Hi, our dealers keep getting asked for a small remote-driven tracked base that survey, inspection and rescue crews can put their own camera or sensor on. Plan on about 100 a year. It's a mid-priced professional machine: cost counts, but a breakdown on site costs us more. Dealers do the repairs, so tracks and worn running gear have to change with hand tools.

It has to go through a 650 mm opening and sit on an 860 mm van shelf, no higher than 270 mm with the aerial off. Two people lift it, so 45 kg at most. It carries 15 kg on top, at 5 km/h, for two hours of mixed driving on a 24 V battery. Loaded, it must climb 30 degrees and stay put there with the power off. I want 90 mm under the belly. Crews film from it, so it mustn't jolt over every stone. At times the whole loaded weight, 530 N, will sit on one stone under one track, and people will hit steps: allow a 1500 N knock on the front of a track. It works in rain and dust, IP54, and needs a stop button at the back.

Existing payload plates use two groups of five M5 screws, 220 mm apart across the vehicle. Each group is two pairs, 32 mm wide and 24 mm apart, with a single screw 25 mm behind. Payloads plug into a five-pole, A-coded M12 CAN socket with 12 V on it. We have machining, sheet metal, welding and an assembly bench in house, and the usual suppliers for castings, mouldings, extrusions, printed parts, rubber, coatings, springs, electronics and drive components.

# The design

**What the ground asks of it**

I work with 40 kg empty and 15 kg on top, 55 kg in all. On 30 degrees gravity pulls back with 55 × 9.81 × 0.5 = 270 N, or 135 N a track. The other loads are given: 530 N on one wheel, and 1500 N against the front of a track.

A hull between two tracks keeps the machine low. Each track is 110 mm wide, and their middles are 470 mm apart, so the width is 580 mm. The end wheels' axles are 653 mm apart and the length is 775 mm. Only 420 mm lies on the floor, because long contact makes a skid turn heavy. With a friction of 0.7, turning takes 0.7 × 540 × 0.42 / 4 = 40 N m, about 85 N from each track.

Wheels fixed to the hull would be cheaper, but every stone would lift the camera. I choose five sprung twin wheels a side, 64 mm across and 105 mm apart, each on a trailing arm with its own oil-damped coil-over. The belly stands at 104 mm.

**Fitting the drive between the tracks**

A 250 W brushless motor gives 0.8 N m at 3000 rpm. Through 12:1 at 90 % that is 8.6 N m at 250 rpm. The track's cords run at a radius of 55.5 mm, so the climb takes 135 × 0.0555 = 7.5 N m a side. That leaves 1.1 N m for rolling losses; the 20 N m peak covers rough patches. Thirteen lugs of 26.86 mm pass per turn: 1.45 m/s, or 5.2 km/h.

Motor, brake and encoder are 134 mm long. In line with the sprocket they don't fit, since only 108 mm remains between the reducer's output face and the hull's middle. So the motor lies lengthwise and drives through a right-angle reducer.

The sprocket could sit on the reducer's shaft. But in a braked stop the two belt runs pull it with about 1250 N, 127 mm outside the reducer's face. I give it its own C45 shaft in two 6004 bearings, and a jaw coupling passes only torque. The outer bearing sees 1250 × 63.5 / 22.5 = 3.5 kN at worst, and the shaft there 1250 × 41 = 51 N m, or 65 MPa at 20 mm. The coupling's 32 N m peak and the reducer's 30 N m lie above the brake's 2 × 12 = 24 N m.

**Keeping the belt on**

When the wheels rise, the belt goes slack. A screwed idler can't follow, so the idler hangs on a short crank with a sixth coil-over behind it. The spring's 800 N gives 34 N m about the crank's pivot. The belt acts there with 75 mm of effective lever, which makes about 455 N of tension. The drive's peak is 20 / 0.0555 = 360 N and the brake's 432 N, so no run goes slack on level ground. With the wheels raised the spring runs out and the tension falls, so a hard stop can then slacken a run. I estimate that the crank takes up 49 mm of belt where five raised wheels free 43 mm; that needs a trial.

This tension has a price. The front ramp rises at 39 degrees, so the belt lifts the first wheel's arm with about 24 N m. That wheel gets an 18.1 N/mm spring, which presses with 470 N at rest, where the middle three have 7.4 N/mm. The last has 18.4 N/mm, for the climb. Fifteen kilograms, well centred, sinks the hull by little more than a millimetre.

The track is one natural-rubber loop on a bought endless aramid ply. Its 65 lugs run in 26 mm gaps between the wheels' rims, which guide it. It needs the only large mould in the machine. The lugs taper and the edge notches are open at the sides, so the core's halves can draw out sideways.

**One plate for every pivot**

An arm's pin puts tens of newton-metres into the wall, too much for thin sheet. So a 9.53 mm 6061 plate, the carrier, lies on each hull side. It holds the arm pins, damper studs, tensioner and drive housing, and its round holes, except the drive's routed seat, are drilled in one jig, which keeps their axes parallel. Nine M6 screws and a bed of sealant hold it.

The hull is 1.52 mm DC01 steel, laser-cut, folded and welded, then powder coated. At 100 a year that saves press tools. Two cross ribs stiffen it, and two channels with foam pads hold the battery 14 mm off the belly, clear of dents. The deck is 2.28 mm 5052 sheet on a foam gasket squeezed from 5 to 3.3 mm. It stops on two tapped steel pads, which also take the payload's screws.

Arms are laser-cut 6061 plate with machined holes; cranks, wheels, idlers and sprocket parts are turned or milled from the same alloy. A casting would save machining on a thousand arms a year, but would need tooling and the same bored holes.

**Wiring, assembly and repair**

A 24 V, 20 Ah pack feeds a 50 A fuse, a contactor and a 25 A fuse for each motor driver. The latching stop button opens the contactor's coil and the brakes' supply, without help from the controller. Leads run along both walls through grommets in the ribs. None crosses a moving joint.

The welded hull gets its carriers first, then the arms with their wheels and dampers, the tensioners, and the drive housings from outside. The motor drivers, the aerial's jack and the breather go in before the gearmotors come down through the top and slide onto the housings' pilots. Tracks follow, then the other electrics and the deck.

For a track change, a strap draws the idler back and a 6 mm pin locks it. Four M6 screws free the outer sprocket disc and the toothed ring. With the track off, an arm comes off outward with its wheel and damper, behind one M6 screw at the pivot and one M4 at the damper's upper eye. For the last arm the inner sprocket disc, loose by then, comes off first.

**Against the brief**

- Size: met, 775 × 580 × 236 mm without the aerial, against 860, 650 and 270. Fitted, the aerial reaches about 280 mm high and stands some 86 mm behind the tracks, so it must be taken off for the shelf.
- Mass: to be weighed. The budget is 35 kg; my sum of the pieces is nearer 40, still under 45.
- Belly clearance: met at rest, 104 mm empty and about 102 loaded. With all wheels on their stops it falls to about 65. The washers at the dampers' lower eyes hang to about 75 mm close beside the tracks, and a stone can catch them, so the arms need a deflector there, which the model lacks.
- Speed: met at 24 V, with 5.2 km/h at the motor's rated speed. A nearly empty pack gives less voltage, and may not reach 5; if a run near cut-off confirms that, the motors need a faster winding.
- Slope: the torque suffices on paper, but little is left for losses, so a long climb is to be tested. I estimate the common centre of mass some 60 mm behind the middle, and the hull rears by about 3 degrees. So that centre must stay below about (218 - 60) / tan 33° = 240 mm, or the machine tips backward; that limits tall payloads. At that height nothing is in hand, so before release the payload's two pads must move from the rear rib to the front one, where the deck's front stiffener has to make room, and the 190 mm wide battery must give way to one of at most 165 mm, which lifts out through the 172 mm between the pads. The machine then tips at about 41 degrees instead of 33, and before release it must also make a braked stop on the slope with a tall payload without tipping. The model doesn't have these changes yet: it still shows the pads on the rear rib, the front stiffener without room for them, and the 190 mm wide battery.
- Holding: the brakes suffice, with 24 N m a side against 7.5. The tracks also need a friction of tan 30° = 0.58, which is to be tested.
- Two hours: 480 Wh / 200 W = 2.4 h. The 200 W is an estimate, so to be tested. The narrower battery must hold the same 480 Wh. At full motor rating, 620 W, it lasts about 45 minutes.
- Ride: to be tested.
- 530 N on one wheel: missed. With the stone under the outer rim, the arm's 12 mm pin sees up to 530 × 93.5 = 49.6 N m, or 295 MPa; normalised C45 yields at 305. Turning there at a friction of 0.7 adds 371 × 86 = 32 N m: 485 MPa in the pin, and 390 in the wheel's 10 mm axle. The pin must grow to 16 mm and the axle to 12, with hub, bushes, bearings and the pin's seat and nut at the carrier to suit, and the side load is then to be tested. A middle spring bottoms, and the damper's metal stop takes the rest; that stop is to be tested.
- 1500 N knock: square on, the idler axle's 12 mm seat reaches 42 N m, or about 250 MPa. That is inside C45's yield of 305 without much to spare. But a step met askew strikes the outer rim first: 1500 × 54.5 = 82 N m, or 480 MPa, a miss. A 15 mm seat, with larger bearings and hub, brings that back to 250. The rest of the tensioner is to be tested. A wall at full speed brings over 40 J and isn't covered; whether it calls for a bumper is still to be asked of the buyer.
- IP54: to be tested. Deck, shafts, screws and controls are sealed, and a breather levels the pressure.
- Payload: the screw pattern, the M12 socket and its 12 V supply are met; 15 kg on the deck is to be tested.
- Stop button: met, in the rear wall.
- Repair with hand tools: met for arms, wheels and dampers once the track is off. The track change is to be tried: the strap must pull with about 1 kN, so it needs a ratchet. Press-fitted bearings and bushes need a press, so dealers should stock wheels and arms with them fitted.
- 100 a year at a middle price: the processes suit the number, but the price isn't costed, and must be before release. The track mould and the many turned pieces are the risks.

design.py (build123d, millimetres) builds the pieces and their assembly, and ends with product, the parts list, where each made piece names the folder of its shop programs. Its other words: bodies: what moves as one, the first standing still; joins: how the copies of a body hold; joints: a tree, each at 0 in the pose drawn; stops: copies that meet at the end of a range; loops: pins that close a linkage; couples: gears, screws, belts and cables; rolls: how it runs on the floor; springs: their two ends; cables: drawn only; order: each copy with the way it comes from, and how far; show: about six seconds of the product at work; along: threaded on before the wire is fixed; bends: pressed aside as the other moves; carries: the load of its use; yearly: how many are made in a year; spec: the ratings, loads, sizes and flows of such a product; drives: what moves each axis; tools: tool points with their payload; tolerances: datums, sizes and fits that matter, by piece. Part 1 of 3:

FILE: design.py
"""Small tracked survey robot: a welded hull between two rubber tracks, on twelve coil-over shock absorbers.

The nose points to -y, so the robot's left side is +x. Flat running gear is drawn in (y, z) and turned pieces about their own z.
"""
import math

from build123d import *


# ---------------------------------------------------------------- tracks and wheels
TRACK_X = 235  # middle of each track
TRACK_W = 110
BELT = 5
TREAD = 3
CORD, CORD_T, CORD_W = 2.5, 1, 88  # the cord ply: its middle from the belt's inner face, its thickness and width; 2 mm of rubber cover it all round
CORD_FOOT = (3, 8)  # rubber feet under both edges carry the ply on the mould's core, and cure into the track
PERIODS = 33  # of the tread
LUGS = 65  # 26.86 apart on the cords, for the sprocket's 26.82
TREAD_START = 14
TREAD_BAR = 9
TREAD_ARROW = 26
LUG_ROOT, LUG_TIP, LUG_H = (26, 20), (18, 5), 12  # across and along the belt: 0.8 of play a side in all wheels, and flanks of 28 degrees that roll into mesh
NOTCH_W, NOTCH_H, NOTCH_R = 9, 2, 4  # the steps along both inner edges are sunk, so that the core draws out; they end beside the cord ply
END_R = 53
END_Z = 175
SPROCKET_Y = 316
IDLER_Y = -337
WHEEL_R = 32
WHEEL_Z = WHEEL_R + BELT + TREAD
WHEEL_PITCH = 105
WHEEL_YS = [-202 + WHEEL_PITCH * k for k in range(5)]
WHEEL_W, WHEEL_GAP, WHEEL_WAIST = 64, 26, 34
WHEEL_RECESS_D, WHEEL_RECESS = 48, 10
END_RIM = (WHEEL_GAP / 2, 40)  # each rim of an end wheel, from the track's middle: they guide the lugs as the road wheels do
IDLER_WEB, IDLER_RIM, IDLER_HUB, IDLER_DISH = 4, 4, 36, 12
RIM_SEAT, RIM_PRESS = 2 * (END_R - IDLER_RIM), 0.08
IDLER_HOLE, IDLER_HOLE_R, IDLER_HOLES, IDLER_TURN = 16, 29, 6, 12
WHEEL_BEARING = (10, 26, 8, 15.1)  # 6000-2RS C3: bore, outside, width, inner ring
IDLER_BEARING = (12, 28, 8, 17.1)  # 6001-2RS C3
DRIVE_BEARING = (20, 42, 12, 27)  # 6004-2RS C3
WHEEL_SPAN = WHEEL_W - 2 * WHEEL_RECESS  # over both bearings
IDLER_SPAN = 2 * (END_RIM[1] - IDLER_DISH)
BEARING_FLOAT, RING_PRESS = 0.2, 0.015

# ---------------------------------------------------------------- hull
SHEET = 1.52
SHEET_R = 1.6
HULL_X = 151.5
INSIDE_X = HULL_X - SHEET
BELLY_Z = 104
FLOOR_Z = BELLY_Z + SHEET
DECK_Z = 220
DECK_T = 2.28
DECK_R = 2.4
GASKET, GASKET_FITTED, GASKET_W = 5, 3.3, 9
RIM_Z = DECK_Z - DECK_T - GASKET_FITTED
RIM_W = 16
RIM_FRONT, RIM_REAR = -305, 354
NOSE = [(RIM_FRONT, RIM_Z), (-322, 198), (-322, 146), (-275, BELLY_Z)]
TAIL = [(317, BELLY_Z), (RIM_REAR, 143), (RIM_REAR, RIM_Z)]  # it lies 11 mm or more inside the tracks, which meet a step or a wall first
HULL_OUTLINE = NOSE + TAIL
HATCH = (RIM_FRONT + RIM_W + 2, RIM_REAR - RIM_W - 2)  # the opening under the deck
WELD_GAP = 0.1  # the seams are welded tight all round, and ground flush along the rim
RELIEF = 2
EDGE_BREAK = 0.4  # on the cut edges of deck and carriers
RIB_YS = (-105, 82)  # the rear one leaves room to draw a motor off its reducer
RIB_FLANGE = 30
RIB_WINDOW, RIB_WINDOW_X, RIB_WINDOW_Z = (76, 56), 46, 157
GROMMET_X, GROMMET_Z, GROMMET_HOLE = 120, 165, 30
STRINGER, STRINGER_X, STRINGER_VENT = (30, 12), 55, 6  # two channels from rib to rib carry the battery clear of a dented belly
MOUNT_X, MOUNT_Y = 110, 93  # the two groups of payload screws
MOUNT_HOLES = [(-16, -24), (16, -24), (-16, 0), (16, 0), (0, 25)]
MOUNT_PAD = (48, 66, 6.35)
RIB_TOP = DECK_Z - DECK_T - MOUNT_PAD[2]
DECK_ENDS, DECK_CORNER = (-306, 360), 3
DECK_LIP = (-215, 275)  # the side lips
DECK_LIP_Z, DECK_LIP_ROOM, DECK_RELIEF = 200, 1.2, (6, 2.5)
DECK_SCREW_YS, DECK_SCREW_Z = (-205, 30, 265), 207.5
DECK_SLEEVE, DECK_SLOT = (7, 4.2, 3.8, 1), (11, 7.3)  # outside, bore, length and cone of the sleeves that draw the lips down, and their slots
DOUBLER, DOUBLER_BAR, DOUBLER_ROOM = (266, 180), 20, 4
WELD_NUT = (11, 5, 8)  # DIN 929 M6: across flats, height, hole in the sheet
# The controls sit in the rear wall, between and above the reducers, and all but the antenna end ahead of the tracks' rear: x, z and hole.
CONTROLS = dict(stop=(-15, 190, 16.2), switch=(17, 190, 16.2), can=(-15, 158, 16.2), charge=(17, 158, 16.2), vent=(53, 199, 12.2), antenna=(-53, 203, 6.5))
PANEL_SEAL, PANEL_SEAL_FITTED = 1, 0.8
PANEL_SEALS = dict(stop=(16, 18.6), switch=(16, 18.6), can=(16, 18.6), charge=(16, 18.6), vent=(12, 15), antenna=(6.35, 9))  # bore and outside
SOCKET_FRONTS = dict(can=8.5, charge=10)
ANTENNA_KNEE, ANTENNA_RISE, ANTENNA_L = 17, 40, 120

# ---------------------------------------------------------------- suspension
CARRIER_T = 9.53
CARRIER_X = HULL_X + CARRIER_T
CARRIER_TAIL = [(316, BELLY_Z), (362, 150), (362, RIM_Z)]
CARRIER_WINDOW, CARRIER_WINDOW_Z = (90, 46), 162  # between the dampers' upper eyes
CARRIER_SCREWS = [(-311, 149), (-270, 187), (-217, 194), (-178, 118), (-30, 194), (32, 118), (180, 194), (242, 118), (305, 118)]  # one at the nose's corner
ARM_T = 12.7
ARM_AXLE, ARM_KNEE, ARM_EYE = (55, -85), (12, -28), (38, -43)  # from the pivot
PIVOT_Z = WHEEL_Z - ARM_AXLE[1]
PIVOT_YS = [y - ARM_AXLE[0] for y in WHEEL_YS]
PIVOT_PLAY, PIVOT_COLLAR, PIVOT_SEAT, PIVOT_HOLE = 0.04, 3, 10, 20  # pins, bushes and hubs; the nuts lie on the carrier, in holes of the hull's side
ARM_PIN = (12, 24, 21)  # journal, collar, spanner flats
BUSH_WALL, BUSH_FLANGE, BUSH_RIM, ARM_BUSH_L, CRANK_BUSH_L = 1, 1, 4, 12, 9
ARM_BORE = ARM_PIN[0] + 2 * BUSH_WALL
HUB_D, HUB_SEAT, HUB_PRESS, HUB_PLAY = 24, 20, 0.07, 0.15
ARM_X = 187.3  # the arms' inner face
HUB_X = CARRIER_X + PIVOT_COLLAR + HUB_PLAY + BUSH_FLANGE
HUB_L = ARM_X + ARM_T + 0.3 - HUB_X

# ---------------------------------------------------------------- dampers and springs
SHOCK_X, SHOCK_LEAN = 177.5, 30  # the plane of all six; the road dampers from upright
SHOCK_CLOSED, SHOCK_L, TENSION_L = 95, 130, 140  # between eyes: on the metal stop, and run out
SHOCK_DRAWN, TENSION_DRAWN = 125, 105.5
SHOCK_TUBE, SHOCK_ROD, SHOCK_CAP = 13.6, 5, (18, 4)
EYE_D, EYE_W, EYE_BORE = 12.8, 8, 8.15  # the collars pass over the eye
JOURNAL, JOURNAL_L = 8, 8.3  # what an eye turns on
EYE_XS = (SHOCK_X - JOURNAL_L / 2, SHOCK_X + JOURNAL_L / 2)
STUD_SPIGOT, STUD_BASE, STUD_SHANK = (10, 5), (18, 3), 13  # upper eyes: the base stays on the carrier up to 26 N m, and a bottoming wheel gives 17
SLEEVE_BASE, SLEEVE_BORE, SLEEVE_SPIGOT = 16, 5.2, 12  # lower eyes: the spigot lies in a reamed hole through the arm
SHORT_BASE, SHORT_BASE_T = 14, 3  # the tensioner's eye: the sleeve's base is sunk flush in the crank's horn
SPIGOT_PLAY = 0.05
SPRING_BORE, SEAT_D, SEAT_SPIGOT = 20.6, 29, 20.2  # a spigot centres each end of every spring
SPRING_SEAT, SPRING_TOP = 14, 15  # from the rod's eye, and from the body's
CUP_BORE, CUP_H, BUFFER = 15.5, 6, (11.5, 10)  # the body squeezes the buffer by 4 mm, and then lands on the rim of its cup
SHOCK_END = SHOCK_CLOSED - SPRING_SEAT - CUP_H
COLLAR_THREAD, COLLAR_RUN, COLLAR_T, COLLAR_SPIGOT, LOCK_D = 14, (-7.5, -30), 3.5, 4, 20
ROAD_FITTED, TENSION_FITTED = (drawn - SPRING_SEAT - SPRING_TOP for drawn in (SHOCK_DRAWN, TENSION_DRAWN))
# On the metal stop the seats are 66 apart; the stoutest spring, ground and coated, is solid at 59. All are shot-peened before they are coated.
SPRING_WIRE = "oil-tempered SiCr wire, EN 10270-2 VDSiCr, 1860 MPa"
ROAD_SPRING = dict(wire=3, outer=SPRING_BORE + 6, active_coils=8.5, free_length=102, fitted_length=ROAD_FITTED)  # 7.4 N/mm, 44 N as drawn
FRONT_SPRING = dict(ROAD_SPRING, wire=4.2, outer=SEAT_D, active_coils=11.5, free_length=122)  # 18.1 N/mm, 470 N: it also bears the belt's pull round the first wheel
REAR_SPRING = dict(ROAD_SPRING, wire=4, outer=SPRING_BORE + 8, active_coils=9.5, free_length=104)  # 18.4 N/mm, 148 N: laden on 30 degrees the hull rears by 3
TENSION_SPRING = dict(FRONT_SPRING, active_coils=11, free_length=119, fitted_length=TENSION_FITTED)

# ---------------------------------------------------------------- tensioner
# The idler hangs on a short crank from the round-ended bar along the hull's top edge, and floats on its spring. Forward it takes
# up 49 mm of belt, of which all five wheels on their stops free 43; backward it gives way to a knock, and frees 20 mm.
CRANK_AT = (-317, 210)
CRANK_PIN, CRANK_PRESS = 15, 0.05  # the pin is fast in the crank, and turns in the carrier and in the bar
CRANK_BORE = CRANK_PIN + 2 * BUSH_WALL
CRANK_T, CRANK_HUB_R, CRANK_BOSS_R, EAR_R = 18.5, 14.5, 16, 12.5
CRANK_XS = tuple(CARRIER_X + BUSH_FLANGE + HUB_PLAY + t for t in (0, CRANK_T))
CRANK_AXLE, CRANK_EYE = (IDLER_Y - CRANK_AT[0], END_Z - CRANK_AT[1]), (15, -41)  # from the pivot
CRANK_LOCK, LOCK_HOLE = (5, -35), 6  # to change a track, a strap round it draws the idler back, and a pin goes through idler and crank into the carrier
HORN_T = EYE_XS[0] - CRANK_XS[0]
TENSION_LEAN = 84  # its damper, from upright
BAR_L, BAR_END_R, BAR_TILT, BAR_FOOT, BAR_CHEEK = 64, 9, -4, 17, 8  # the bar stands off the carrier, to hold the pin's outer end
BAR_GAP = CRANK_T + 2 * (BUSH_FLANGE + HUB_PLAY)
BAR_SCREWS, BAR_DOWELS, BAR_GRIP, DOWEL = (35, 53), (24, BAR_L), 21.5, (6, 16)  # from the pivot
DOWEL_SLOT = (DOWEL[0] + 1, DOWEL[0] + 0.04)  # both dowels are fast in the carrier: the near one places the bar, the far one lies in a slot and only aims it
IDLER_SPIGOT, IDLER_COLLAR, IDLER_SHANK = 20, (26, 3), 17

# ---------------------------------------------------------------- track drive
TEETH, RING_T, POCKET_R, POCKET_D, POCKET_MOUTH = 13, 15.88, 41.5, 11, 20  # 0.7 of backlash at each flank
SPROCKET_BOLT_R, SPROCKET_WEB, SPROCKET_BOSS, SPROCKET_RECESS = 25, 7, 72, 66
SPROCKET_HOLE, SPROCKET_HOLE_R, SPROCKET_HOLES = 12, 43.5, 8
SPROCKET_GUIDE, SPROCKET_RIM = 5, 7  # each disc carries the belt on two rims; the inner one guides the lugs
FLANGE_D, FLANGE_T = 62, 10
FLANGE_X = TRACK_X - RING_T / 2 - SPROCKET_WEB  # the face that carries the sprocket
HOUSING_ENDS = (138, 208.5)
HOUSING_PILOT, HOUSING_D, HOUSING_FLANGE, HOUSING_FLANGE_T, HOUSING_BOLT_R = 50, 52, 86, 8, 37
HOUSING_FACE = CARRIER_X + HOUSING_FLANGE_T
DRIVE_BEARING_XS = (165.5, 188)
SEAL_D, SEAL_W = 25, 7
COUPLING_D, COUPLING_X, COUPLING_HUB, COUPLING_GAP, COUPLING_SCREW = 30, 112, 18.5, 13, 8  # jaw coupling size 14, 50 long
JAW_L, JAW_ANGLE, JAW_R, SPIDER_T = 11.5, 45, 8, 12.4
STUB_D, STUB_ENDS = 14, (COUPLING_X + COUPLING_HUB + COUPLING_GAP, COUPLING_X + 2 * COUPLING_HUB + COUPLING_GAP)
KEY, KEY_L, KEY_DEPTH, KEYWAY = 5, 16, 3, 9.3  # DIN 6885
CLIP_T, CLIP_GROOVE, CLIP_SLOT = 1.2, 19, 1.3  # DIN 471
REDUCER_X = 108  # output face of a 60 mm right-angle reducer: pilot 40, four M5 on 52
REDUCER_PILOT, REDUCER_BOLT_R, REDUCER_DEEP, REDUCER_NECK, RATIO = 40, 26, 46, 66, 12
BELL, BELL_FLOOR = 70, 7
BELL_L = INSIDE_X - REDUCER_X
MOTOR_X, MOTOR_Y = REDUCER_X - REDUCER_DEEP, SPROCKET_Y - REDUCER_NECK
MOTOR, MOTOR_PILOT, MOTOR_BOLT_R, MOTOR_FLANGE = 60, 50, 35, 8
MOTOR_L, BRAKE_L, ENCODER_L = 82, 32, 20

# ---------------------------------------------------------------- electrics
FOAM, FOAM_FITTED = 3, 2
BATTERY, BATTERY_Y = (190, 145, 70), -25
STRINGER_TOP = FLOOR_Z + STRINGER[1]
BATTERY_Z = STRINGER_TOP + FOAM_FITTED
BATTERY_TOP = BATTERY_Z + BATTERY[2]
BATTERY_PAD = (23, 135)
STRAP_T, STRAP_R, STRAP_W, STRAP_ROOM, STRAP_FOOT, STRAP_TAB = 1.9, 2, 56, 0.8, 123, 24
STRAP_Z = BATTERY_TOP + FOAM_FITTED
STRAP_HOLES = [(x, y) for x in (-113, 113) for y in (-16, 16)]
DRIVER, DRIVER_X, DRIVER_Y, DRIVER_HOLE = (76, 118, 31), 97, 196, 53.5
TRAY, TRAY_Y, TRAY_SPACER = (260, 126, 4.76), -203, 8
TRAY_Z = FLOOR_Z + TRAY_SPACER + TRAY[2]
TRAY_HOLES = [(x, y) for x in (-122, 122) for y in (-55, 55)]
BOARD, BOARD_AT, BOARD_STANDOFF = (100, 70, 1.6), (-58, 22), 8
BOARD_HOLES = [(x, y) for x in (-45.5, 45.5) for y in (-30.5, 30.5)]
BOARD_PLUGS = dict(supply=(36, -28), coil=(22, -28), receiver=(-28, -28), drivers=(-34, 28), host=(-21, 28), stop=(-5, 28), right_brake=(14, 28), left_brake=(28, 28))
PLUG_PITCHES = dict(VH=3.96, XH=2.5, PH=2)  # JST series
EAR_T, STUD_FLANGE, STUD_HOLE = 3, 5.5, 6
LOOM_X, LOOM_Y, LOOM_HIGH, LOOM_D = 65, 278, 9, 10.6  # the clips that hold the leads to the controls
TRAY_UNITS = dict(receiver=((-84, -40), 27, 0), converter=((-5, -40), 34, 0), bus=((80, -38), 36, 0), contactor=((32, 22), 26, 90), fuse=((82, 22), 33, 90))  # place, reach of the ears, turn

CLEAR = {3: 3.4, 4: 4.5, 5: 5.5, 6: 6.6, 8: 8.4}
PITCHES = {3: 0.5, 4: 0.7, 5: 0.8, 6: 1, 8: 1.25, 10: 1.5}
WASHERS = {8: (8.4, 16, 1.6), 10: (10.5, 20, 2)}  # ISO 7089: bore, outside, thickness
LARGE_WASHERS = {4: (4.3, 12, 1), 5: (5.3, 15, 1), 6: (6.4, 18, 1.6)}  # ISO 7093
COUNTERSINK = 13.44  # for ISO 10642 M6
BONDED_SEALS = {5: (5.7, 9, 1), 6: (6.7, 11, 1)}
SIDES = (1, -1)
UP = (Align.CENTER, Align.CENTER, Align.MIN)
DOWN = (Align.CENTER, Align.CENTER, Align.MAX)


# ================================================================ geometry shared by several pieces
def polar(r, degrees, about=(0, 0)):
    return (about[0] + r * math.cos(math.radians(degrees)), about[1] + r * math.sin(math.radians(degrees)))


def turned(point, degrees):
    return polar(math.hypot(*point), math.degrees(math.atan2(point[1], point[0])) + degrees)


def plus(a, b):
    return tuple(p + q for p, q in zip(a, b))


def bolt_circle(r, start=0, count=4):
    return [polar(r, start + 360 * k / count) for k in range(count)]


def wraps(circles):
    """Centre, radius, start and sweep of a taut band on each circle (x, y, r), taken anticlockwise."""
    ways = [math.degrees(math.atan2(b[1] - a[1], b[0] - a[0]) - math.acos((a[2] - b[2]) / math.dist(a[:2], b[:2]))) for a, b in zip(circles, circles[1:] + circles[:1])]
    return [(c[:2], c[2], ways[k - 1], (ways[k] - ways[k - 1]) % 360) for k, c in enumerate(circles)]


def band(circles, out=0):
    """The face inside a taut band round the circles."""
    turns = wraps(circles)
    with BuildSketch(mode=Mode.PRIVATE) as face:
        with BuildLine():
            for (centre, r, start, sweep), (next_centre, next_r, next_start, _) in zip(turns, turns[1:] + turns[:1]):
                CenterArc(centre, r + out, start, sweep)
                Line(polar(r + out, start + sweep, centre), polar(next_r + out, next_start, next_centre))
        make_face()
    return face.sketch


def folded(points, thickness, radius):
    """The section of a sheet whose middle runs through the points."""
    with BuildSketch(mode=Mode.PRIVATE) as section:
        with BuildLine():
            FilletPolyline(*points, radius=radius + thickness / 2)
        trace(line_width=thickness)
    return section.sketch


def rounded(corners):
    """A polygon with each corner (x, y, r) rounded."""
    with BuildSketch(mode=Mode.PRIVATE) as face:
        Polygon(*[corner[:2] for corner in corners], align=None)
        for x, y, r in corners:
            fillet(face.vertices().sort_by_distance((x, y, 0))[0], r)
    return face.sketch


def hull_face(inset=0):
    with BuildSketch(mode=Mode.PRIVATE) as face:
        add(rounded([(*p, SHEET_R + SHEET) for p in HULL_OUTLINE]))
        if inset:
            offset(amount=-inset)
    return face.sketch


def rounds(*steps):
    """Adds round steps (diameter, from z, to z) to the part in hand."""
    for d, low, high in steps:
        with Locations((0, 0, low)):
            Cylinder(d / 2, high - low, align=UP)


def bores(*steps):
    """Cuts round steps (diameter, from z, to z) out of the part in hand."""
    for d, low, high in steps:
        with Locations((0, 0, low)):
            Cylinder(d / 2, high - low, align=UP, mode=Mode.SUBTRACT)


def rims(part, *places):
    """The circular edges about z at each (diameter, z)."""
    circles = part.edges().filter_by(GeomType.CIRCLE)
    return [e for e in circles if any(abs(2 * e.radius - d) < 0.001 and (e.arc_center - Vector(0, 0, z)).length < 0.001 for d, z in places)]


BELT_LOOP = [(SPROCKET_Y, END_Z, END_R), (IDLER_Y, END_Z, END_R), (WHEEL_YS[0], WHEEL_Z, WHEEL_R), (WHEEL_YS[-1], WHEEL_Z, WHEEL_R)]
BELT_WRAPS = wraps(BELT_LOOP)
BELT_RUNS = [(c, r, start, math.radians(sweep) * (r + CORD), math.dist(polar(r, onward, c), polar(r2, onward, c2))) for (c, r, start, sweep), (c2, r2, onward, _) in zip(BELT_WRAPS, BELT_WRAPS[1:] + BELT_WRAPS[:1])]
BELT_LENGTH = sum(arc + line for *_, arc, line in BELT_RUNS)
TREAD_PITCH, LUG_PITCH = BELT_LENGTH / PERIODS / 2, BELT_LENGTH / LUGS
LUG_START = math.radians(-BELT_WRAPS[0][2] % 360) * (END_R + CORD)  # one lug lies level with the sprocket's axis

PIN_SEATS = [(y, PIVOT_Z) for y in PIVOT_YS]
LOWER_EYES = [plus(seat, ARM_EYE) for seat in PIN_SEATS]
UPPER_EYES = [polar(SHOCK_DRAWN, 90 - SHOCK_LEAN, eye) for eye in LOWER_EYES]
TENSION_EYE = plus(CRANK_AT, CRANK_EYE)
TENSION_ANCHOR = polar(TENSION_DRAWN, 90 - TENSION_LEAN, TENSION_EYE)
STUD_SEATS = [*UPPER_EYES, TENSION_ANCHOR]
FLOOR_STUDS = [plus(p, (0, BATTERY_Y)) for p in STRAP_HOLES] + [(x, DRIVER_Y + e * DRIVER_HOLE) for x in (DRIVER_X, -DRIVER_X, 0) for e in SIDES]
TRAY_STUDS = [plus(p, (0, TRAY_Y)) for p in TRAY_HOLES]
TRAY_SCREWS = [polar(e * reach, turn, at) for at, reach, turn in TRAY_UNITS.values() for e in SIDES]
MOUNT_SCREWS = [plus((s * MOUNT_X, MOUNT_Y), p) for s in SIDES for p in MOUNT_HOLES]
HOUSING_BOLTS = bolt_circle(HOUSING_BOLT_R, 45)  # through to the reducer's mount
FLANGE_BOLTS = [(0, s * HOUSING_BOLT_R) for s in SIDES]  # the housing's own, into the carrier


def on_belt(s):
    """The plane that touches the belt's inner face at s along its cords, looking outward."""
    s %= BELT_LENGTH
    for centre, r, start, arc, line in BELT_RUNS:
        if s <= arc + line:
            way = start + math.degrees(min(s, arc) / (r + CORD))
            return Plane((0, *polar(max(s - arc, 0), way + 90, polar(r, way, centre))), x_dir=(1, 0, 0), z_dir=(0, *polar(1, way)))
        s -= arc + line


def lever_turn(eye, lean, drawn, length):
    """How far a lever turns when the damper on its eye goes from the drawn length to that one."""
    a, b = math.hypot(*eye), math.hypot(*polar(drawn, 90 - lean, eye))
    before, after = (math.acos((a * a + b * b - c * c) / (2 * a * b)) for c in (drawn, length))
    return math.degrees(before - after)


ARM_RANGE = [round(lever_turn(ARM_EYE, SHOCK_LEAN, SHOCK_DRAWN, length)) for length in (SHOCK_L, SHOCK_CLOSED)]
TENSION_RANGE = [round(lever_turn(CRANK_EYE, TENSION_LEAN, TENSION_DRAWN, length)) for length in (TENSION_L, SHOCK_CLOSED)]


# ================================================================ track
def track_grooves():
    """The tread's grooves: each runs round one arrow block and leaves a zigzag rib between left and right."""
    edge, cell = TRACK_W / 2 + 1, TREAD_PITCH - TREAD_BAR / 2
    with BuildSketch(mode=Mode.PRIVATE) as groove:
        Polygon((edge, -cell), (edge, cell), (20, cell), (-2, 0), (20, -cell), align=None)
        Polygon((edge, -TREAD_ARROW / 2), (edge, TREAD_ARROW / 2), (23, TREAD_ARROW / 2), (11, 0), (23, -TREAD_ARROW / 2), align=None, mode=Mode.SUBTRACT)
    return groove.sketch


def belt_spots(first):
    """One place in each period of the tread, on the belt's inner face as seen from the side; x points outward."""
    planes = [on_belt(LUG_START + (2 * k + first) * TREAD_PITCH) for k in range(PERIODS)]
    return [Location((p.origin.Y, p.origin.Z), math.degrees(math.atan2(p.z_dir.Z, p.z_dir.Y))) for p in planes]


def make_track_cord():  # endless and cured into the track: it takes the pull and keeps the lugs' pitch
    with BuildPart() as cord:
        with BuildSketch(Plane.YZ):
            add(band(BELT_LOOP, CORD + CORD_T / 2))
            add(band(BELT_LOOP, CORD - CORD_T / 2), mode=Mode.SUBTRACT)
        extrude(amount=CORD_W / 2, both=True)
        with BuildSketch(Plane.YZ.offset(-CORD_W / 2), Plane.YZ.offset(CORD_W / 2 - CORD_FOOT[0])):
            with Locations(*belt_spots(1.5)):
                Rectangle(4 * CORD, CORD_FOOT[1])
            add(band(BELT_LOOP, CORD), mode=Mode.INTERSECT)
            add(band(BELT_LOOP), mode=Mode.SUBTRACT)
        extrude(amount=CORD_FOOT[0])
    return cord.part


def make_track():  # drawn and moulded in its running shape rather than round
    with BuildPart(mode=Mode.PRIVATE) as lug:
        for plane, root, tip, mode in zip((Plane.XZ, Plane.YZ), LUG_ROOT, LUG_TIP, (Mode.ADD, Mode.INTERSECT)):
            with BuildSketch(plane):
                Polygon((root / 2, 2), (-root / 2, 2), (-tip / 2, -LUG_H), (tip / 2, -LUG_H), align=None)
            extrude(amount=LUG_ROOT[0], both=True, mode=mode)
    with BuildPart() as track:
        with BuildSketch(Plane.YZ):
            add(band(BELT_LOOP, BELT + TREAD))
            add(band(BELT_LOOP, BELT - 1), mode=Mode.SUBTRACT)
        extrude(amount=TRACK_W / 2, both=True)
        for side in (0, 1):
            with BuildSketch(*[on_belt(TREAD_START + k * TREAD_PITCH).offset(-3) for k in range(side, 2 * PERIODS, 2)]):
                add(track_grooves(), rotation=180 * side)
            extrude(amount=BELT + TREAD + 4, mode=Mode.SUBTRACT)
        with BuildSketch(Plane.YZ):  # the carcass
            add(band(BELT_LOOP, BELT))
            add(band(BELT_LOOP), mode=Mode.SUBTRACT)
        extrude(amount=TRACK_W / 2, both=True)
        with BuildSketch(Plane.YZ.offset(-TRACK_W / 2), Plane.YZ.offset(TRACK_W / 2 - NOTCH_W)):
            with Locations(*belt_spots(0.5)):
                with Locations((NOTCH_H, 0)):
                    RectangleRounded(16, TREAD_PITCH, NOTCH_R, align=(Align.MAX, Align.CENTER))
            add(band(BELT_LOOP, NOTCH_H), mode=Mode.INTERSECT)
        extrude(amount=NOTCH_W, mode=Mode.SUBTRACT)
        with Locations(*[on_belt(LUG_START + k * LUG_PITCH) for k in range(LUGS)]):
            add(lug.part)
        add(make_track_cord(), mode=Mode.SUBTRACT)
    return track.part


# ================================================================ hull
def make_hull_wrap():
    """Nose, belly and tail in one sheet, with a rim turned in at both ends."""
    with BuildPart() as wrap:
        with BuildSketch(Plane.YZ):
            add(hull_face())
            add(hull_face(SHEET), mode=Mode.SUBTRACT)
            with Locations((sum(HATCH) / 2, RIM_Z)):
                Rectangle(HATCH[1] - HATCH[0], 4 * SHEET, mode=Mode.SUBTRACT)
        extrude(amount=HULL_X, both=True)
        with BuildSketch(Plane.XZ.offset(-RIM_REAR)):
            for x, z, d in CONTROLS.values():
                with Locations((x, z)):
                    Circle(d / 2)
        extrude(amount=SHEET, mode=Mode.SUBTRACT)
    return wrap.part


SIDE_BEND_Z = RIM_Z - SHEET - SHEET_R
SIDE_RIM = (HATCH[0] + 0.3, HATCH[1] - 0.3)


def hull_side_face():
    """The upright part of a side, up to its bend."""
    with BuildSketch(mode=Mode.PRIVATE) as face:
        add(hull_face(SHEET + WELD_GAP))
        with Locations((sum(SIDE_RIM) / 2, SIDE_BEND_Z)):
            Rectangle(SIDE_RIM[1] - SIDE_RIM[0], 10, align=(Align.CENTER, Align.MIN), mode=Mode.SUBTRACT)
        with Locations((SIDE_RIM[0] - RELIEF / 2, SIDE_BEND_Z + 3), (SIDE_RIM[1] + RELIEF / 2, SIDE_BEND_Z + 3)):
            SlotOverall(10, RELIEF, rotation=90, mode=Mode.SUBTRACT)
        with Locations(*PIN_SEATS):
            Circle(PIVOT_HOLE / 2, mode=Mode.SUBTRACT)
        with Locations(*CARRIER_SCREWS):
            Circle(WELD_NUT[2] / 2, mode=Mode.SUBTRACT)
        with Locations(*[plus((SPROCKET_Y, END_Z), p) for p in HOUSING_BOLTS]):
            Circle(CLEAR[6] / 2, mode=Mode.SUBTRACT)
        with Locations((SPROCKET_Y, END_Z)):
            Circle(HOUSING_PILOT / 2 + 0.5, mode=Mode.SUBTRACT)
    return face.sketch


SIDE_SECTION = [(HULL_X - SHEET / 2, SIDE_BEND_Z - 1), (HULL_X - SHEET / 2, RIM_Z - SHEET / 2), (HULL_X - RIM_W, RIM_Z - SHEET / 2)]


def make_left_hull_side():
    with BuildPart() as side:
        with BuildSketch(Plane.YZ.offset(INSIDE_X)):
            add(hull_side_face())
        extrude(amount=SHEET)
        with BuildSketch(Plane.XZ.offset(-SIDE_RIM[1])):
            add(folded(SIDE_SECTION, SHEET, SHEET_R))
        extrude(amount=SIDE_RIM[1] - SIDE_RIM[0])
    return side.part


def make_right_hull_side():
    with BuildPart() as side:
        add(make_left_hull_side())
        mirror(about=Plane.YZ, mode=Mode.REPLACE)
    return side.part


RIB_SECTION = [(0, FLOOR_Z), (0, RIB_TOP - SHEET / 2), (-RIB_FLANGE, RIB_TOP - SHEET / 2)]
RIB_X = INSIDE_X - WELD_GAP
RIB_CLIP = 6  # clears the weld between belly and side, and the bend of the rim
RIB_TIPS = [(s * MOUNT_X + x, MOUNT_Y + y - RIB_YS[1]) for s in SIDES for x, y in MOUNT_HOLES if y < 0]  # where payload screws end in the flange


def rib_openings():
    with BuildSketch(mode=Mode.PRIVATE) as openings:
        with Locations(*[(s * GROMMET_X, GROMMET_Z) for s in SIDES]):
            Circle(GROMMET_HOLE / 2)
        with Locations(*[(s * RIB_WINDOW_X, RIB_WINDOW_Z) for s in SIDES]):
            RectangleRounded(*RIB_WINDOW, 12)
        with Locations(*[(s * RIB_X, FLOOR_Z) for s in SIDES]):
            RegularPolygon(RIB_CLIP, 4)
        with Locations(*[(s * RIB_X, RIB_TOP - RIB_CLIP + RIB_FLANGE) for s in SIDES]):
            Rectangle(RIB_CLIP, 2 * RIB_FLANGE)
    return openings.sketch


def make_cross_rib():
    with BuildPart() as rib:
        with BuildSketch(Plane.YZ):
            add(folded(RIB_SECTION, SHEET, SHEET_R))
        extrude(amount=RIB_X, both=True)
        with BuildSketch(Plane.XZ):
            add(rib_openings())
        extrude(amount=RIB_FLANGE, both=True, mode=Mode.SUBTRACT)
        with Locations(*[(x, y, RIB_TOP) for x, y in RIB_TIPS]):
            Hole(CLEAR[8] / 2, 2 * SHEET)
    return rib.part


STRINGER_LEG = (STRINGER[0] - SHEET) / 2
STRINGER_SECTION = [(-STRINGER_LEG, FLOOR_Z), (-STRINGER_LEG, STRINGER_TOP - SHEET / 2), (STRINGER_LEG, STRINGER_TOP - SHEET / 2), (STRINGER_LEG, FLOOR_Z)]
STRINGER_L = RIB_YS[1] - RIB_YS[0] - SHEET - 2 * WELD_GAP
STRINGER_VENTS = [(0, s * (STRINGER_L / 2 - 8)) for s in SIDES]


def make_belly_stringer():
    with BuildPart() as stringer:
        with BuildSketch(Plane.XZ):
            add(folded(STRINGER_SECTION, SHEET, SHEET_R))
        extrude(amount=STRINGER_L / 2, both=True)
        with Locations(*STRINGER_VENTS):
            Hole(STRINGER_VENT / 2, STRINGER_TOP)
    return stringer.part


def make_payload_pad():  # tapped in the welded hull for the payload screws; it stops the deck on its gasket
    with BuildPart() as pad:
        with BuildSketch():
            RectangleRounded(*MOUNT_PAD[:2], 5)
        extrude(amount=MOUNT_PAD[2])
        with Locations(*MOUNT_HOLES):
            Hole(2.5)
    return pad.part


DECK_X = CARRIER_X + DECK_LIP_ROOM + DECK_T / 2
DECK_SLOT_Z = DECK_SCREW_Z + (DECK_SLOT[1] - DECK_SLEEVE[0]) / 2  # the gasket lifts the slot's lower edge against the sleeve
DECK_FLAT_X = DECK_X - DECK_T / 2 - DECK_R
DECK_SECTION = [(-DECK_X, DECK_LIP_Z), (-DECK_X, DECK_Z - DECK_T / 2), (DECK_X, DECK_Z - DECK_T / 2), (DECK_X, DECK_LIP_Z)]


def deck_face():
    with BuildSketch(mode=Mode.PRIVATE) as face:
        with Locations((0, sum(DECK_ENDS) / 2)):
            RectangleRounded(2 * DECK_FLAT_X, DECK_ENDS[1] - DECK_ENDS[0], DECK_CORNER)
    return face.sketch


def deck_reliefs():
    with BuildSketch(mode=Mode.PRIVATE) as reliefs:
        with Locations(*[(s * DECK_FLAT_X, y + e * DECK_RELIEF[1] / 2) for s in SIDES for y, e in zip(DECK_LIP, (-1, 1))]):
            SlotOverall(*DECK_RELIEF)
    return reliefs.sketch


def make_deck():
    with BuildPart() as deck:
        with BuildSketch(Plane.XY.offset(DECK_Z - DECK_T)):
            add(deck_face())
        extrude(amount=DECK_T)
        chamfer(deck.edges().filter_by(Plane.XY), EDGE_BREAK)
        with BuildSketch(Plane.XY.offset(DECK_Z - DECK_T)):
            add(deck_reliefs())
        extrude(amount=DECK_T, mode=Mode.SUBTRACT)
        with BuildSketch(Plane.XZ.offset(-DECK_LIP[1])):
            add(folded(DECK_SECTION, DECK_T, DECK_R))
        extrude(amount=DECK_LIP[1] - DECK_LIP[0])
        chamfer(deck.edges().filter_by(Axis.Y).group_by(Axis.Z)[0], EDGE_BREAK)
        with Locations(*[(x, y, DECK_Z) for x, y in MOUNT_SCREWS]):
            Hole(CLEAR[5] / 2, 2 * DECK_T)
        with BuildSketch(Plane.YZ):
            with Locations(*[(y, DECK_SLOT_Z) for y in DECK_SCREW_YS]):
                SlotOverall(*DECK_SLOT)
        extrude(amount=DECK_X + DECK_T, both=True, mode=Mode.SUBTRACT)
    return deck.part


def make_deck_sleeve():  # its screw clamps it on the carrier, not the lip; its cone draws the lip down on the way
    d, bore, length, cone = DECK_SLEEVE
    with BuildPart() as sleeve:
        rounds((d, 0, length))
        bores((bore, 0, length))
        chamfer(rims(sleeve, (d, length)), cone)
        chamfer(rims(sleeve, (d, 0)), 0.2)
    return sleeve.part


def make_deck_doubler():  # keeps the deck's ends flat on the gasket; the front one stops the deck on its rib
    width, length = DOUBLER
    with BuildPart() as doubler:
        with BuildSketch() as face:
            Rectangle(width, length, align=(Align.CENTER, Align.MIN))
            with Locations((0, DOUBLER_BAR)):
                Rectangle(width - 2 * DOUBLER_BAR, length, align=(Align.CENTER, Align.MIN), mode=Mode.SUBTRACT)
            fillet(face.vertices(), 6)
        extrude(amount=MOUNT_PAD[2])
    return doubler.part


def make_deck_gasket():  # extra soft closed-cell EPDM, squeezed 34 % at the screws and 25 % at the deck's ends
    width, length = 2 * (HULL_X - 1) - RIM_W, HATCH[1] - HATCH[0] + RIM_W
    with BuildPart() as gasket:
        with BuildSketch():
            with Locations((0, sum(HATCH) / 2)):
                RectangleRounded(width + GASKET_W, length + GASKET_W, GASKET_W + 2)
                RectangleRounded(width - GASKET_W, length - GASKET_W, 2, mode=Mode.SUBTRACT)
        extrude(amount=GASKET)
    return gasket.part


# ================================================================ suspension
BAR_SCREW_SEATS, BAR_DOWEL_SEATS = ([polar(along, BAR_TILT, CRANK_AT) for along in places] for places in (BAR_SCREWS, BAR_DOWELS))
LOCK_SEAT = plus(CRANK_AT, turned(CRANK_LOCK, TENSION_RANGE[1] - 1))
CARRIER_TAPS = {4: [(y, DECK_SCREW_Z) for y in DECK_SCREW_YS], 6: BAR_SCREW_SEATS + [(SPROCKET_Y + y, END_Z) for _, y in FLANGE_BOLTS]}
CARRIER_REAMS = {DOWEL[0]: [*BAR_DOWEL_SEATS, LOCK_SEAT], PIVOT_SEAT: PIN_SEATS, CRANK_BORE: [CRANK_AT]}
CARRIER_HOLES = CARRIER_SCREWS + [plus((SPROCKET_Y, END_Z), p) for p in HOUSING_BOLTS]


def carrier_face():
    with BuildSketch(mode=Mode.PRIVATE) as face:
        add(rounded([(*p, SHEET_R + SHEET) for p in [(CRANK_AT[0], RIM_Z), (NOSE[1][0], CRANK_AT[1]), *NOSE[2:], *CARRIER_TAIL]]))
        with Locations(CRANK_AT):
            Circle(EAR_R)
        fillet([face.vertices().sort_by_distance((*corner, 0))[0] for corner in NOSE[:2]], 3)
        with Locations(*[(y + WHEEL_PITCH / 2, CARRIER_WINDOW_Z) for y, _ in UPPER_EYES[:-1]]):
            RectangleRounded(*CARRIER_WINDOW, 12, mode=Mode.SUBTRACT)
    return face.sketch


def make_carrier():
    """Lies on the hull's side and carries all pivots, the tensioner and the drive. The studs' seats are countersunk on both faces, so it fits either side."""
    with BuildPart() as carrier:
        with BuildSketch():
            add(carrier_face())
        extrude(amount=CARRIER_T)
        with Locations((SPROCKET_Y, END_Z)):
            Hole(HOUSING_PILOT / 2)
        chamfer(carrier.edges().filter_by(Plane.XY), EDGE_BREAK)
        for d, places in (*CARRIER_REAMS.items(), *CARRIER_TAPS.items(), (CLEAR[6], CARRIER_HOLES)):
            with Locations(*places):
                Hole(d / 2)
        with Locations(*[Location((*at, z), (turn, 0, 0)) for at in STUD_SEATS for z, turn in ((CARRIER_T, 0), (0, 180))]):
            CounterSinkHole(STUD_SPIGOT[0] / 2, COUNTERSINK / 2, counter_sink_angle=90)
    return carrier.part


def arm_face():
    pivot, knee, axle, eye = (0, 0, 15), (*ARM_KNEE, 9), (*ARM_AXLE, 11), (*ARM_EYE, 9)
    with BuildSketch(mode=Mode.PRIVATE) as face:
        add(band([pivot, knee]))
        add(band([knee, axle, eye]))
        fillet(face.vertices().sort_by_distance((20, -22, 0))[0], 12)
    return face.sketch


def make_trailing_arm():
    with BuildPart() as arm:
        with BuildSketch():
            add(arm_face())
        extrude(amount=ARM_T)
        Hole(HUB_SEAT / 2)
        with Locations(ARM_AXLE):
            Hole(WHEEL_BEARING[0] / 2)
        with Locations(ARM_EYE):
            Hole(JOURNAL / 2)
    return arm.part


def make_arm_hub():
    shoulder = ARM_X - HUB_X
    with BuildPart() as hub:
        rounds((HUB_D, 0, shoulder), (HUB_SEAT + HUB_PRESS, shoulder, HUB_L))
        bores((ARM_BORE, 0, HUB_L))
        chamfer(rims(hub, (HUB_D, 0), (HUB_SEAT + HUB_PRESS, HUB_L), (ARM_BORE, 0), (ARM_BORE, HUB_L)), 0.5)
    return hub.part


def make_road_wheel():
    seat, width = WHEEL_BEARING[1] - RING_PRESS, WHEEL_BEARING[2]
    face, floor, shoulder = WHEEL_W / 2, WHEEL_SPAN / 2, WHEEL_SPAN / 2 - width - BEARING_FLOAT / 2
    with BuildPart() as wheel:
        rounds((WHEEL_WAIST, -face, face), (2 * WHEEL_R, -face, -WHEEL_GAP / 2), (2 * WHEEL_R, WHEEL_GAP / 2, face))
        bores((WHEEL_BEARING[1] - 4, -face, face), (seat, -face, -shoulder), (seat, shoulder, face), (WHEEL_RECESS_D, -face, -floor), (WHEEL_RECESS_D, floor, face))
        chamfer(rims(wheel, *[(2 * WHEEL_R, s * z) for s in SIDES for z in (face, WHEEL_GAP / 2)]), 1)
        chamfer(rims(wheel, *[(d, s * z) for s in SIDES for d, z in ((seat, floor), (WHEEL_RECESS_D, face))]), 0.5)
    return wheel.part


THREAD_RELIEF, SEAT_PLAY, NUT_END = 2.65, 0.02, 10
AXLE_COLLAR = TRACK_X - WHEEL_SPAN / 2 - ARM_X - ARM_T
AXLE_SEATS = (THREAD_RELIEF - ARM_T, AXLE_COLLAR + WHEEL_SPAN - 0.7)
AXLE_ENDS = (-ARM_T - NUT_END, AXLE_SEATS[1] + 13)
AXLE_KEY, AXLE_SOCKET, AXLE_DRILL = 4, 4.5, 6


def make_road_axle():  # M8 at both ends; a key in one end holds it while the other end's nut is turned
    d = WHEEL_BEARING[0]
    with BuildPart() as axle:
        rounds((d + 4, 0, AXLE_COLLAR), (d - SEAT_PLAY, AXLE_SEATS[0], 0), (d, AXLE_COLLAR, AXLE_SEATS[1]), (6.2, *AXLE_ENDS))
        rounds((8, AXLE_ENDS[0], AXLE_SEATS[0] - THREAD_RELIEF), (8, AXLE_SEATS[1] + THREAD_RELIEF, AXLE_ENDS[1]))
        chamfer(rims(axle, *[(8, z) for z in AXLE_ENDS]), 0.8)
        chamfer(rims(axle, (d - SEAT_PLAY, AXLE_SEATS[0]), (d, AXLE_SEATS[1])), 0.4)
        for end, way in zip(AXLE_ENDS, SIDES):
            bores((AXLE_KEY + 0.1, *sorted((end, end + way * AXLE_DRILL))))
            hexagon(AXLE_KEY, *sorted((end, end + way * AXLE_SOCKET)), Mode.SUBTRACT)
    return axle.part


PIN_THREAD, PIN_DRILL = 13, 17
ARM_PIN_L = PIVOT_COLLAR + 2 * (HUB_PLAY + BUSH_FLANGE) + HUB_L


def make_pivot_pin():  # its M8 nut draws the collar onto the carrier; the arm comes off outward, behind one M6 screw
    (d, collar, flats), length = ARM_PIN, ARM_PIN_L
    journal, seat, inner = d - PIVOT_PLAY, PIVOT_SEAT - SEAT_PLAY, -CARRIER_T - NUT_END
    with BuildPart() as pin:
        rounds((collar, 0, PIVOT_COLLAR), (journal, PIVOT_COLLAR, length), (seat, THREAD_RELIEF - CARRIER_T, 0), (6.2, inner, 0), (8, inner, -CARRIER_T))
        chamfer(rims(pin, (8, inner)), 0.8)
        chamfer(rims(pin, (journal, length), (seat, THREAD_RELIEF - CARRIER_T), (collar, 0), (collar, PIVOT_COLLAR)), 0.4)
        bores((6, length - PIN_THREAD, length), (5, length - PIN_DRILL, length))
        with Locations(*[(0, s * (flats / 2 + 5), 0) for s in SIDES]):
            Box(collar, 10, PIVOT_COLLAR, align=UP, mode=Mode.SUBTRACT)  # spanner flats
    return pin.part


def bearing_spacer(bearing, span):
    d, length = bearing[0], span - 2 * bearing[2]
    with BuildPart() as spacer:
        rounds((d + 4, 0, length))
        bores((d + 0.2, 0, length))
        chamfer(rims(spacer, (d + 4, 0), (d + 4, length)), 0.3)
    return spacer.part


def make_wheel_spacer():
    return bearing_spacer(WHEEL_BEARING, WHEEL_SPAN)


def make_idler_spacer():
    return bearing_spacer(IDLER_BEARING, IDLER_SPAN)


STUD_SHOULDER = EYE_XS[0] - CARRIER_X
STUD_L, STUD_THREAD, STUD_DRILL, KEEPER_THREAD = STUD_SHOULDER + JOURNAL_L, 9.5, 11.5, 9


def make_eye_stud():  # an M6 screw draws it onto the carrier from behind; an M4 screw and a washer keep the eye on
    (spigot, deep), (base, base_t) = STUD_SPIGOT, STUD_BASE
    with BuildPart() as stud:
        rounds((spigot - SPIGOT_PLAY, -deep, 0), (base, 0, base_t), (STUD_SHANK, base_t, STUD_SHOULDER), (JOURNAL, STUD_SHOULDER, STUD_L))
        chamfer(rims(stud, (spigot - SPIGOT_PLAY, -deep), (base, 0), (base, base_t), (STUD_SHANK, STUD_SHOULDER), (JOURNAL, STUD_L)), 0.3)
        chamfer(rims(stud, (STUD_SHANK, base_t)), 2)
        bores((6, -deep, STUD_THREAD - deep), (5, -deep, STUD_DRILL - deep), (3.3, -deep, STUD_L), (4, STUD_L - KEEPER_THREAD, STUD_L))
    return stud.part


SLEEVE_SHOULDER = ARM_X - EYE_XS[1]


def make_eye_sleeve():  # bolted through the arm; the damper's eye turns on it
    journal, length = JOURNAL - SPIGOT_PLAY, SLEEVE_SHOULDER + JOURNAL_L
    with BuildPart() as sleeve:
        rounds((journal, -SLEEVE_SPIGOT, length), (SLEEVE_BASE, 0, SLEEVE_SHOULDER))
        chamfer(rims(sleeve, (SLEEVE_BASE, SLEEVE_SHOULDER)), 1.5)
        chamfer(rims(sleeve, (SLEEVE_BASE, 0)), 0.3)
        bores((SLEEVE_BORE, -SLEEVE_SPIGOT, length))
        chamfer(rims(sleeve, (journal, -SLEEVE_SPIGOT), (journal, length)), 0.3)
    return sleeve.part


def make_short_eye_sleeve():  # its wide base stands on the floor of a seat in the crank, and takes the spring's tilting moment
    journal, base = JOURNAL - SPIGOT_PLAY, SHORT_BASE - SPIGOT_PLAY
    with BuildPart() as sleeve:
        rounds((base, -SHORT_BASE_T, 0), (journal, 0, JOURNAL_L))
        bores((SLEEVE_BORE, -SHORT_BASE_T, JOURNAL_L))
        chamfer(rims(sleeve, (base, -SHORT_BASE_T), (base, 0), (journal, JOURNAL_L)), 0.3)
    return sleeve.part


def make_preload_collar():  # M14 x 1, knurled; its spigot centres the spring
    with BuildPart() as collar:
        rounds((SEAT_D, 0, COLLAR_T), (SEAT_SPIGOT, COLLAR_T, COLLAR_T + COLLAR_SPIGOT))
        bores((COLLAR_THREAD, 0, COLLAR_T + COLLAR_SPIGOT))
        chamfer(rims(collar, (SEAT_D, 0), (SEAT_D, COLLAR_T), (SEAT_SPIGOT, COLLAR_T + COLLAR_SPIGOT)), 0.4)
    return collar.part


def make_lock_collar():  # likewise; it locks the preload collar on the damper's body
    with BuildPart() as collar:
        rounds((LOCK_D, 0, COLLAR_T))
        bores((COLLAR_THREAD, 0, COLLAR_T))
        chamfer(rims(collar, (LOCK_D, 0), (LOCK_D, COLLAR_T)), 0.4)
    return collar.part


def coil(spring):
    with BuildPart() as tube:
        rounds((spring["outer"], 0, spring["fitted_length"]))
        bores((spring["outer"] - 2 * spring["wire"], 0, spring["fitted_length"]))
    return tube.part


def make_road_spring():
    return coil(ROAD_SPRING)


def make_front_spring():
    return coil(FRONT_SPRING)


def make_rear_spring():
    return coil(REAR_SPRING)


def make_tension_spring():
    return coil(TENSION_SPRING)


# ================================================================ idler and tensioner
def make_idler():  # a spool with two thin webs, on which the rims are pressed
    seat, width = IDLER_BEARING[1] - RING_PRESS, IDLER_BEARING[2]
    face, web = IDLER_SPAN / 2, RIM_SEAT + RIM_PRESS
    back, shoulder = face - IDLER_WEB, face - width - BEARING_FLOAT / 2
    with BuildPart() as idler:
        rounds((IDLER_HUB, -face, face), (web, -face, -back), (web, back, face))
        bores((IDLER_BEARING[1] - 4, -face, face), (seat, -face, -shoulder), (seat, shoulder, face))
        chamfer(rims(idler, *[(d, s * z) for s in SIDES for d, z in ((seat, face), (web, face), (web, back))]), 0.4)
        with PolarLocations(IDLER_HOLE_R, IDLER_HOLES):
            Hole(IDLER_HOLE / 2)
    return idler.part

def make_idler_rim():  # z runs outward from the track's middle
    back, face = END_RIM
    with BuildPart() as rim:
        rounds((2 * END_R, back, face))
        bores((RIM_SEAT - 2, back, face), (RIM_SEAT, back, IDLER_SPAN / 2))
        chamfer(rims(rim, (2 * END_R, back), (2 * END_R, face)), 1)
        chamfer(rims(rim, (RIM_SEAT, back), (RIM_SEAT - 2, face)), 0.5)
    return rim.part


IDLER_SHOULDER = TRACK_X - IDLER_SPAN / 2 - CRANK_XS[1]
IDLER_SEAT_END = IDLER_SHOULDER + IDLER_SPAN - 0.7
IDLER_AXLE_ENDS = (0.5 - CRANK_T, IDLER_SEAT_END + 16)


def make_idler_axle():  # pressed through the crank up to its collar; M10 for the locknut
    d, spigot, (collar_d, collar_l), (inner, outer) = IDLER_BEARING[0], IDLER_SPIGOT + CRANK_PRESS, IDLER_COLLAR, IDLER_AXLE_ENDS
    with BuildPart() as axle:
        rounds((spigot, inner, 0), (collar_d, 0, collar_l), (IDLER_SHANK, collar_l, IDLER_SHOULDER), (d, IDLER_SHOULDER, IDLER_SEAT_END), (7.9, 0, outer), (10, IDLER_SEAT_END + THREAD_RELIEF, outer))
        chamfer(rims(axle, (10, outer), (spigot, inner)), 0.8)
        chamfer(rims(axle, (d, IDLER_SEAT_END), (IDLER_SHANK, IDLER_SHOULDER), (collar_d, 0), (collar_d, collar_l)), 0.4)
        chamfer(rims(axle, (IDLER_SHANK, collar_l)), 3)
    return axle.part


CRANK_JOURNAL, CRANK_LEAD = HUB_PLAY + CRANK_BUSH_L, 1


def make_crank_pin():
    journal, seat = CRANK_PIN - PIVOT_PLAY, CRANK_PIN + CRANK_PRESS
    with BuildPart() as pin:
        rounds((journal, -CRANK_JOURNAL, CRANK_T + CRANK_JOURNAL), (seat, CRANK_LEAD, CRANK_T - CRANK_LEAD))
        with Locations(Location(), Location((0, 0, CRANK_T), (180, 0, 0))):
            Cone(journal / 2, seat / 2, CRANK_LEAD, align=UP)
        chamfer(rims(pin, (journal, -CRANK_JOURNAL), (journal, CRANK_T + CRANK_JOURNAL)), 0.6)
    return pin.part


CRANK_ARM = [(0, 0, CRANK_HUB_R), (*CRANK_AXLE, CRANK_BOSS_R)]


def crank_face():
    with BuildSketch(mode=Mode.PRIVATE) as face:
        add(band(CRANK_ARM))
        add(band([CRANK_ARM[1], (*CRANK_EYE, 9)]))  # the horn for the damper
        fillet(face.vertices().sort_by_distance((0, -25, 0))[0], 7)
    return face.sketch


def make_left_idler_crank():
    with BuildPart() as crank:
        with BuildSketch():
            add(crank_face())
        extrude(amount=HORN_T)
        with BuildSketch():
            add(band(CRANK_ARM))
        extrude(amount=CRANK_T)
        for at, d in (((0, 0), CRANK_PIN), (CRANK_AXLE, IDLER_SPIGOT), (CRANK_LOCK, LOCK_HOLE)):
            with Locations(at):
                Hole(d / 2)
        with Locations((*CRANK_EYE, HORN_T)):
            CounterBoreHole(2.5, SHORT_BASE / 2, SHORT_BASE_T)
        chamfer([e for e in crank.edges().group_by(Axis.Z)[-1] if e.is_closed], 0.5)
    return crank.part


def make_right_idler_crank():
    with BuildPart() as crank:
        add(make_left_idler_crank())
        mirror(about=Plane.YZ, mode=Mode.REPLACE)
    return crank.part


BAR_H = BAR_GAP + BAR_CHEEK
DOWEL_DEEP = DOWEL[1] / 2
DOWEL_FLOOR = DOWEL_DEEP + 1


def make_crank_bar():  # z = 0 lies on the carrier
    with BuildPart() as bar:
        with BuildSketch():
            add(band([(0, 0, EAR_R), (BAR_L, 0, BAR_END_R)]))
        extrude(amount=BAR_H)
        with Locations((BAR_FOOT, 0)):
            Box(2 * BAR_FOOT, 3 * EAR_R, BAR_GAP, align=(Align.MAX, Align.CENTER, Align.MIN), mode=Mode.SUBTRACT)
        Hole(CRANK_BORE / 2)
        chamfer(rims(bar, (CRANK_BORE, BAR_GAP)), 0.5)
        with Locations(*[(x, 0, BAR_H) for x in BAR_SCREWS]):
            CounterBoreHole(CLEAR[6] / 2, 5.5, BAR_H - BAR_GRIP)
        with Locations((BAR_DOWELS[0], 0)):
            Hole(DOWEL[0] / 2, DOWEL_FLOOR)
        with BuildSketch():
            with Locations((BAR_DOWELS[1], 0)):
                SlotOverall(*DOWEL_SLOT)
        extrude(amount=DOWEL_FLOOR, mode=Mode.SUBTRACT)
    return bar.part


# ================================================================ track drive
def make_sprocket_ring():  # its teeth stand between the belt's lugs
    with BuildPart() as ring:
        with BuildSketch() as face:
            Circle(END_R)
            with PolarLocations(0, TEETH):
                add(band([(POCKET_R, 0, POCKET_D / 2), (END_R + 4, 0, POCKET_MOUTH / 2)]), mode=Mode.SUBTRACT)
            fillet([v for v in face.vertices() if math.hypot(v.X, v.Y) > END_R - 0.01], 2)
        extrude(amount=RING_T)
        Hole(DRIVE_BEARING[0] / 2)
        with PolarLocations(SPROCKET_BOLT_R, 4):
            Hole(CLEAR[6] / 2)
        with PolarLocations(SPROCKET_BOLT_R, 4, start_angle=45):
            Hole(8)
    return ring.part


DISC_BACK, DISC_FACE = (z - RING_T / 2 for z in END_RIM)
DISC_WAIST = (DISC_BACK + SPROCKET_GUIDE, DISC_FACE - SPROCKET_RIM)


def make_sprocket_disc():
    with BuildPart() as disc:
        rounds((SPROCKET_BOSS, 0, DISC_FACE), (2 * END_R, DISC_BACK, DISC_WAIST[0]), (2 * END_R, DISC_WAIST[1], DISC_FACE))
        bores((DRIVE_BEARING[0], 0, DISC_FACE), (SPROCKET_RECESS, SPROCKET_WEB, DISC_FACE))
        chamfer(rims(disc, (2 * END_R, DISC_BACK), (2 * END_R, DISC_FACE)), 1)
        chamfer(rims(disc, *[(2 * END_R, z) for z in DISC_WAIST], (SPROCKET_BOSS, 0), (SPROCKET_RECESS, DISC_FACE), (DRIVE_BEARING[0], 0), (DRIVE_BEARING[0], SPROCKET_WEB)), 0.5)
        with PolarLocations(SPROCKET_BOLT_R, 4):
            Hole(CLEAR[6] / 2)
        with PolarLocations(SPROCKET_HOLE_R, SPROCKET_HOLES):
            Hole(SPROCKET_HOLE / 2)
    return disc.part


JOURNAL_D = DRIVE_BEARING[0] + 0.01  # k5
SHAFT_SHOULDER = DRIVE_BEARING_XS[1] + DRIVE_BEARING[2]
SHAFT_NOSE = TRACK_X + RING_T / 2 + SPROCKET_WEB - 0.5
CLIP_X = DRIVE_BEARING_XS[0] - CLIP_SLOT - 0.1
KEY_X, KEY_HOLE_X = sum(STUB_ENDS) / 2, STUB_ENDS[1] - COUPLING_SCREW


def make_drive_shaft():  # z runs outward from the robot's middle
    d, spigot = JOURNAL_D, DRIVE_BEARING[0] - 0.04
    with BuildPart() as shaft:
        rounds((STUB_D - 0.02, *STUB_ENDS), (d, STUB_ENDS[1], CLIP_X), (CLIP_GROOVE, CLIP_X, CLIP_X + CLIP_SLOT), (d, CLIP_X + CLIP_SLOT, SHAFT_SHOULDER))
        rounds((SEAL_D, SHAFT_SHOULDER, FLANGE_X), (FLANGE_D, FLANGE_X - FLANGE_T, FLANGE_X), (spigot, FLANGE_X, SHAFT_NOSE))
        chamfer(rims(shaft, (STUB_D - 0.02, STUB_ENDS[0]), (d, STUB_ENDS[1]), (SEAL_D, SHAFT_SHOULDER), (FLANGE_D, FLANGE_X - FLANGE_T), (FLANGE_D, FLANGE_X), (spigot, SHAFT_NOSE)), 0.5)
        with Locations((0, 0, FLANGE_X)):
            with PolarLocations(SPROCKET_BOLT_R, 4):
                Hole(3, FLANGE_T)
        with BuildSketch(Plane.YZ.offset(STUB_D / 2 - KEY_DEPTH)):
            with Locations((0, KEY_X)):
                SlotOverall(KEY_L + 0.2, KEY, rotation=90)
        extrude(amount=KEY, mode=Mode.SUBTRACT)
    return shaft.part
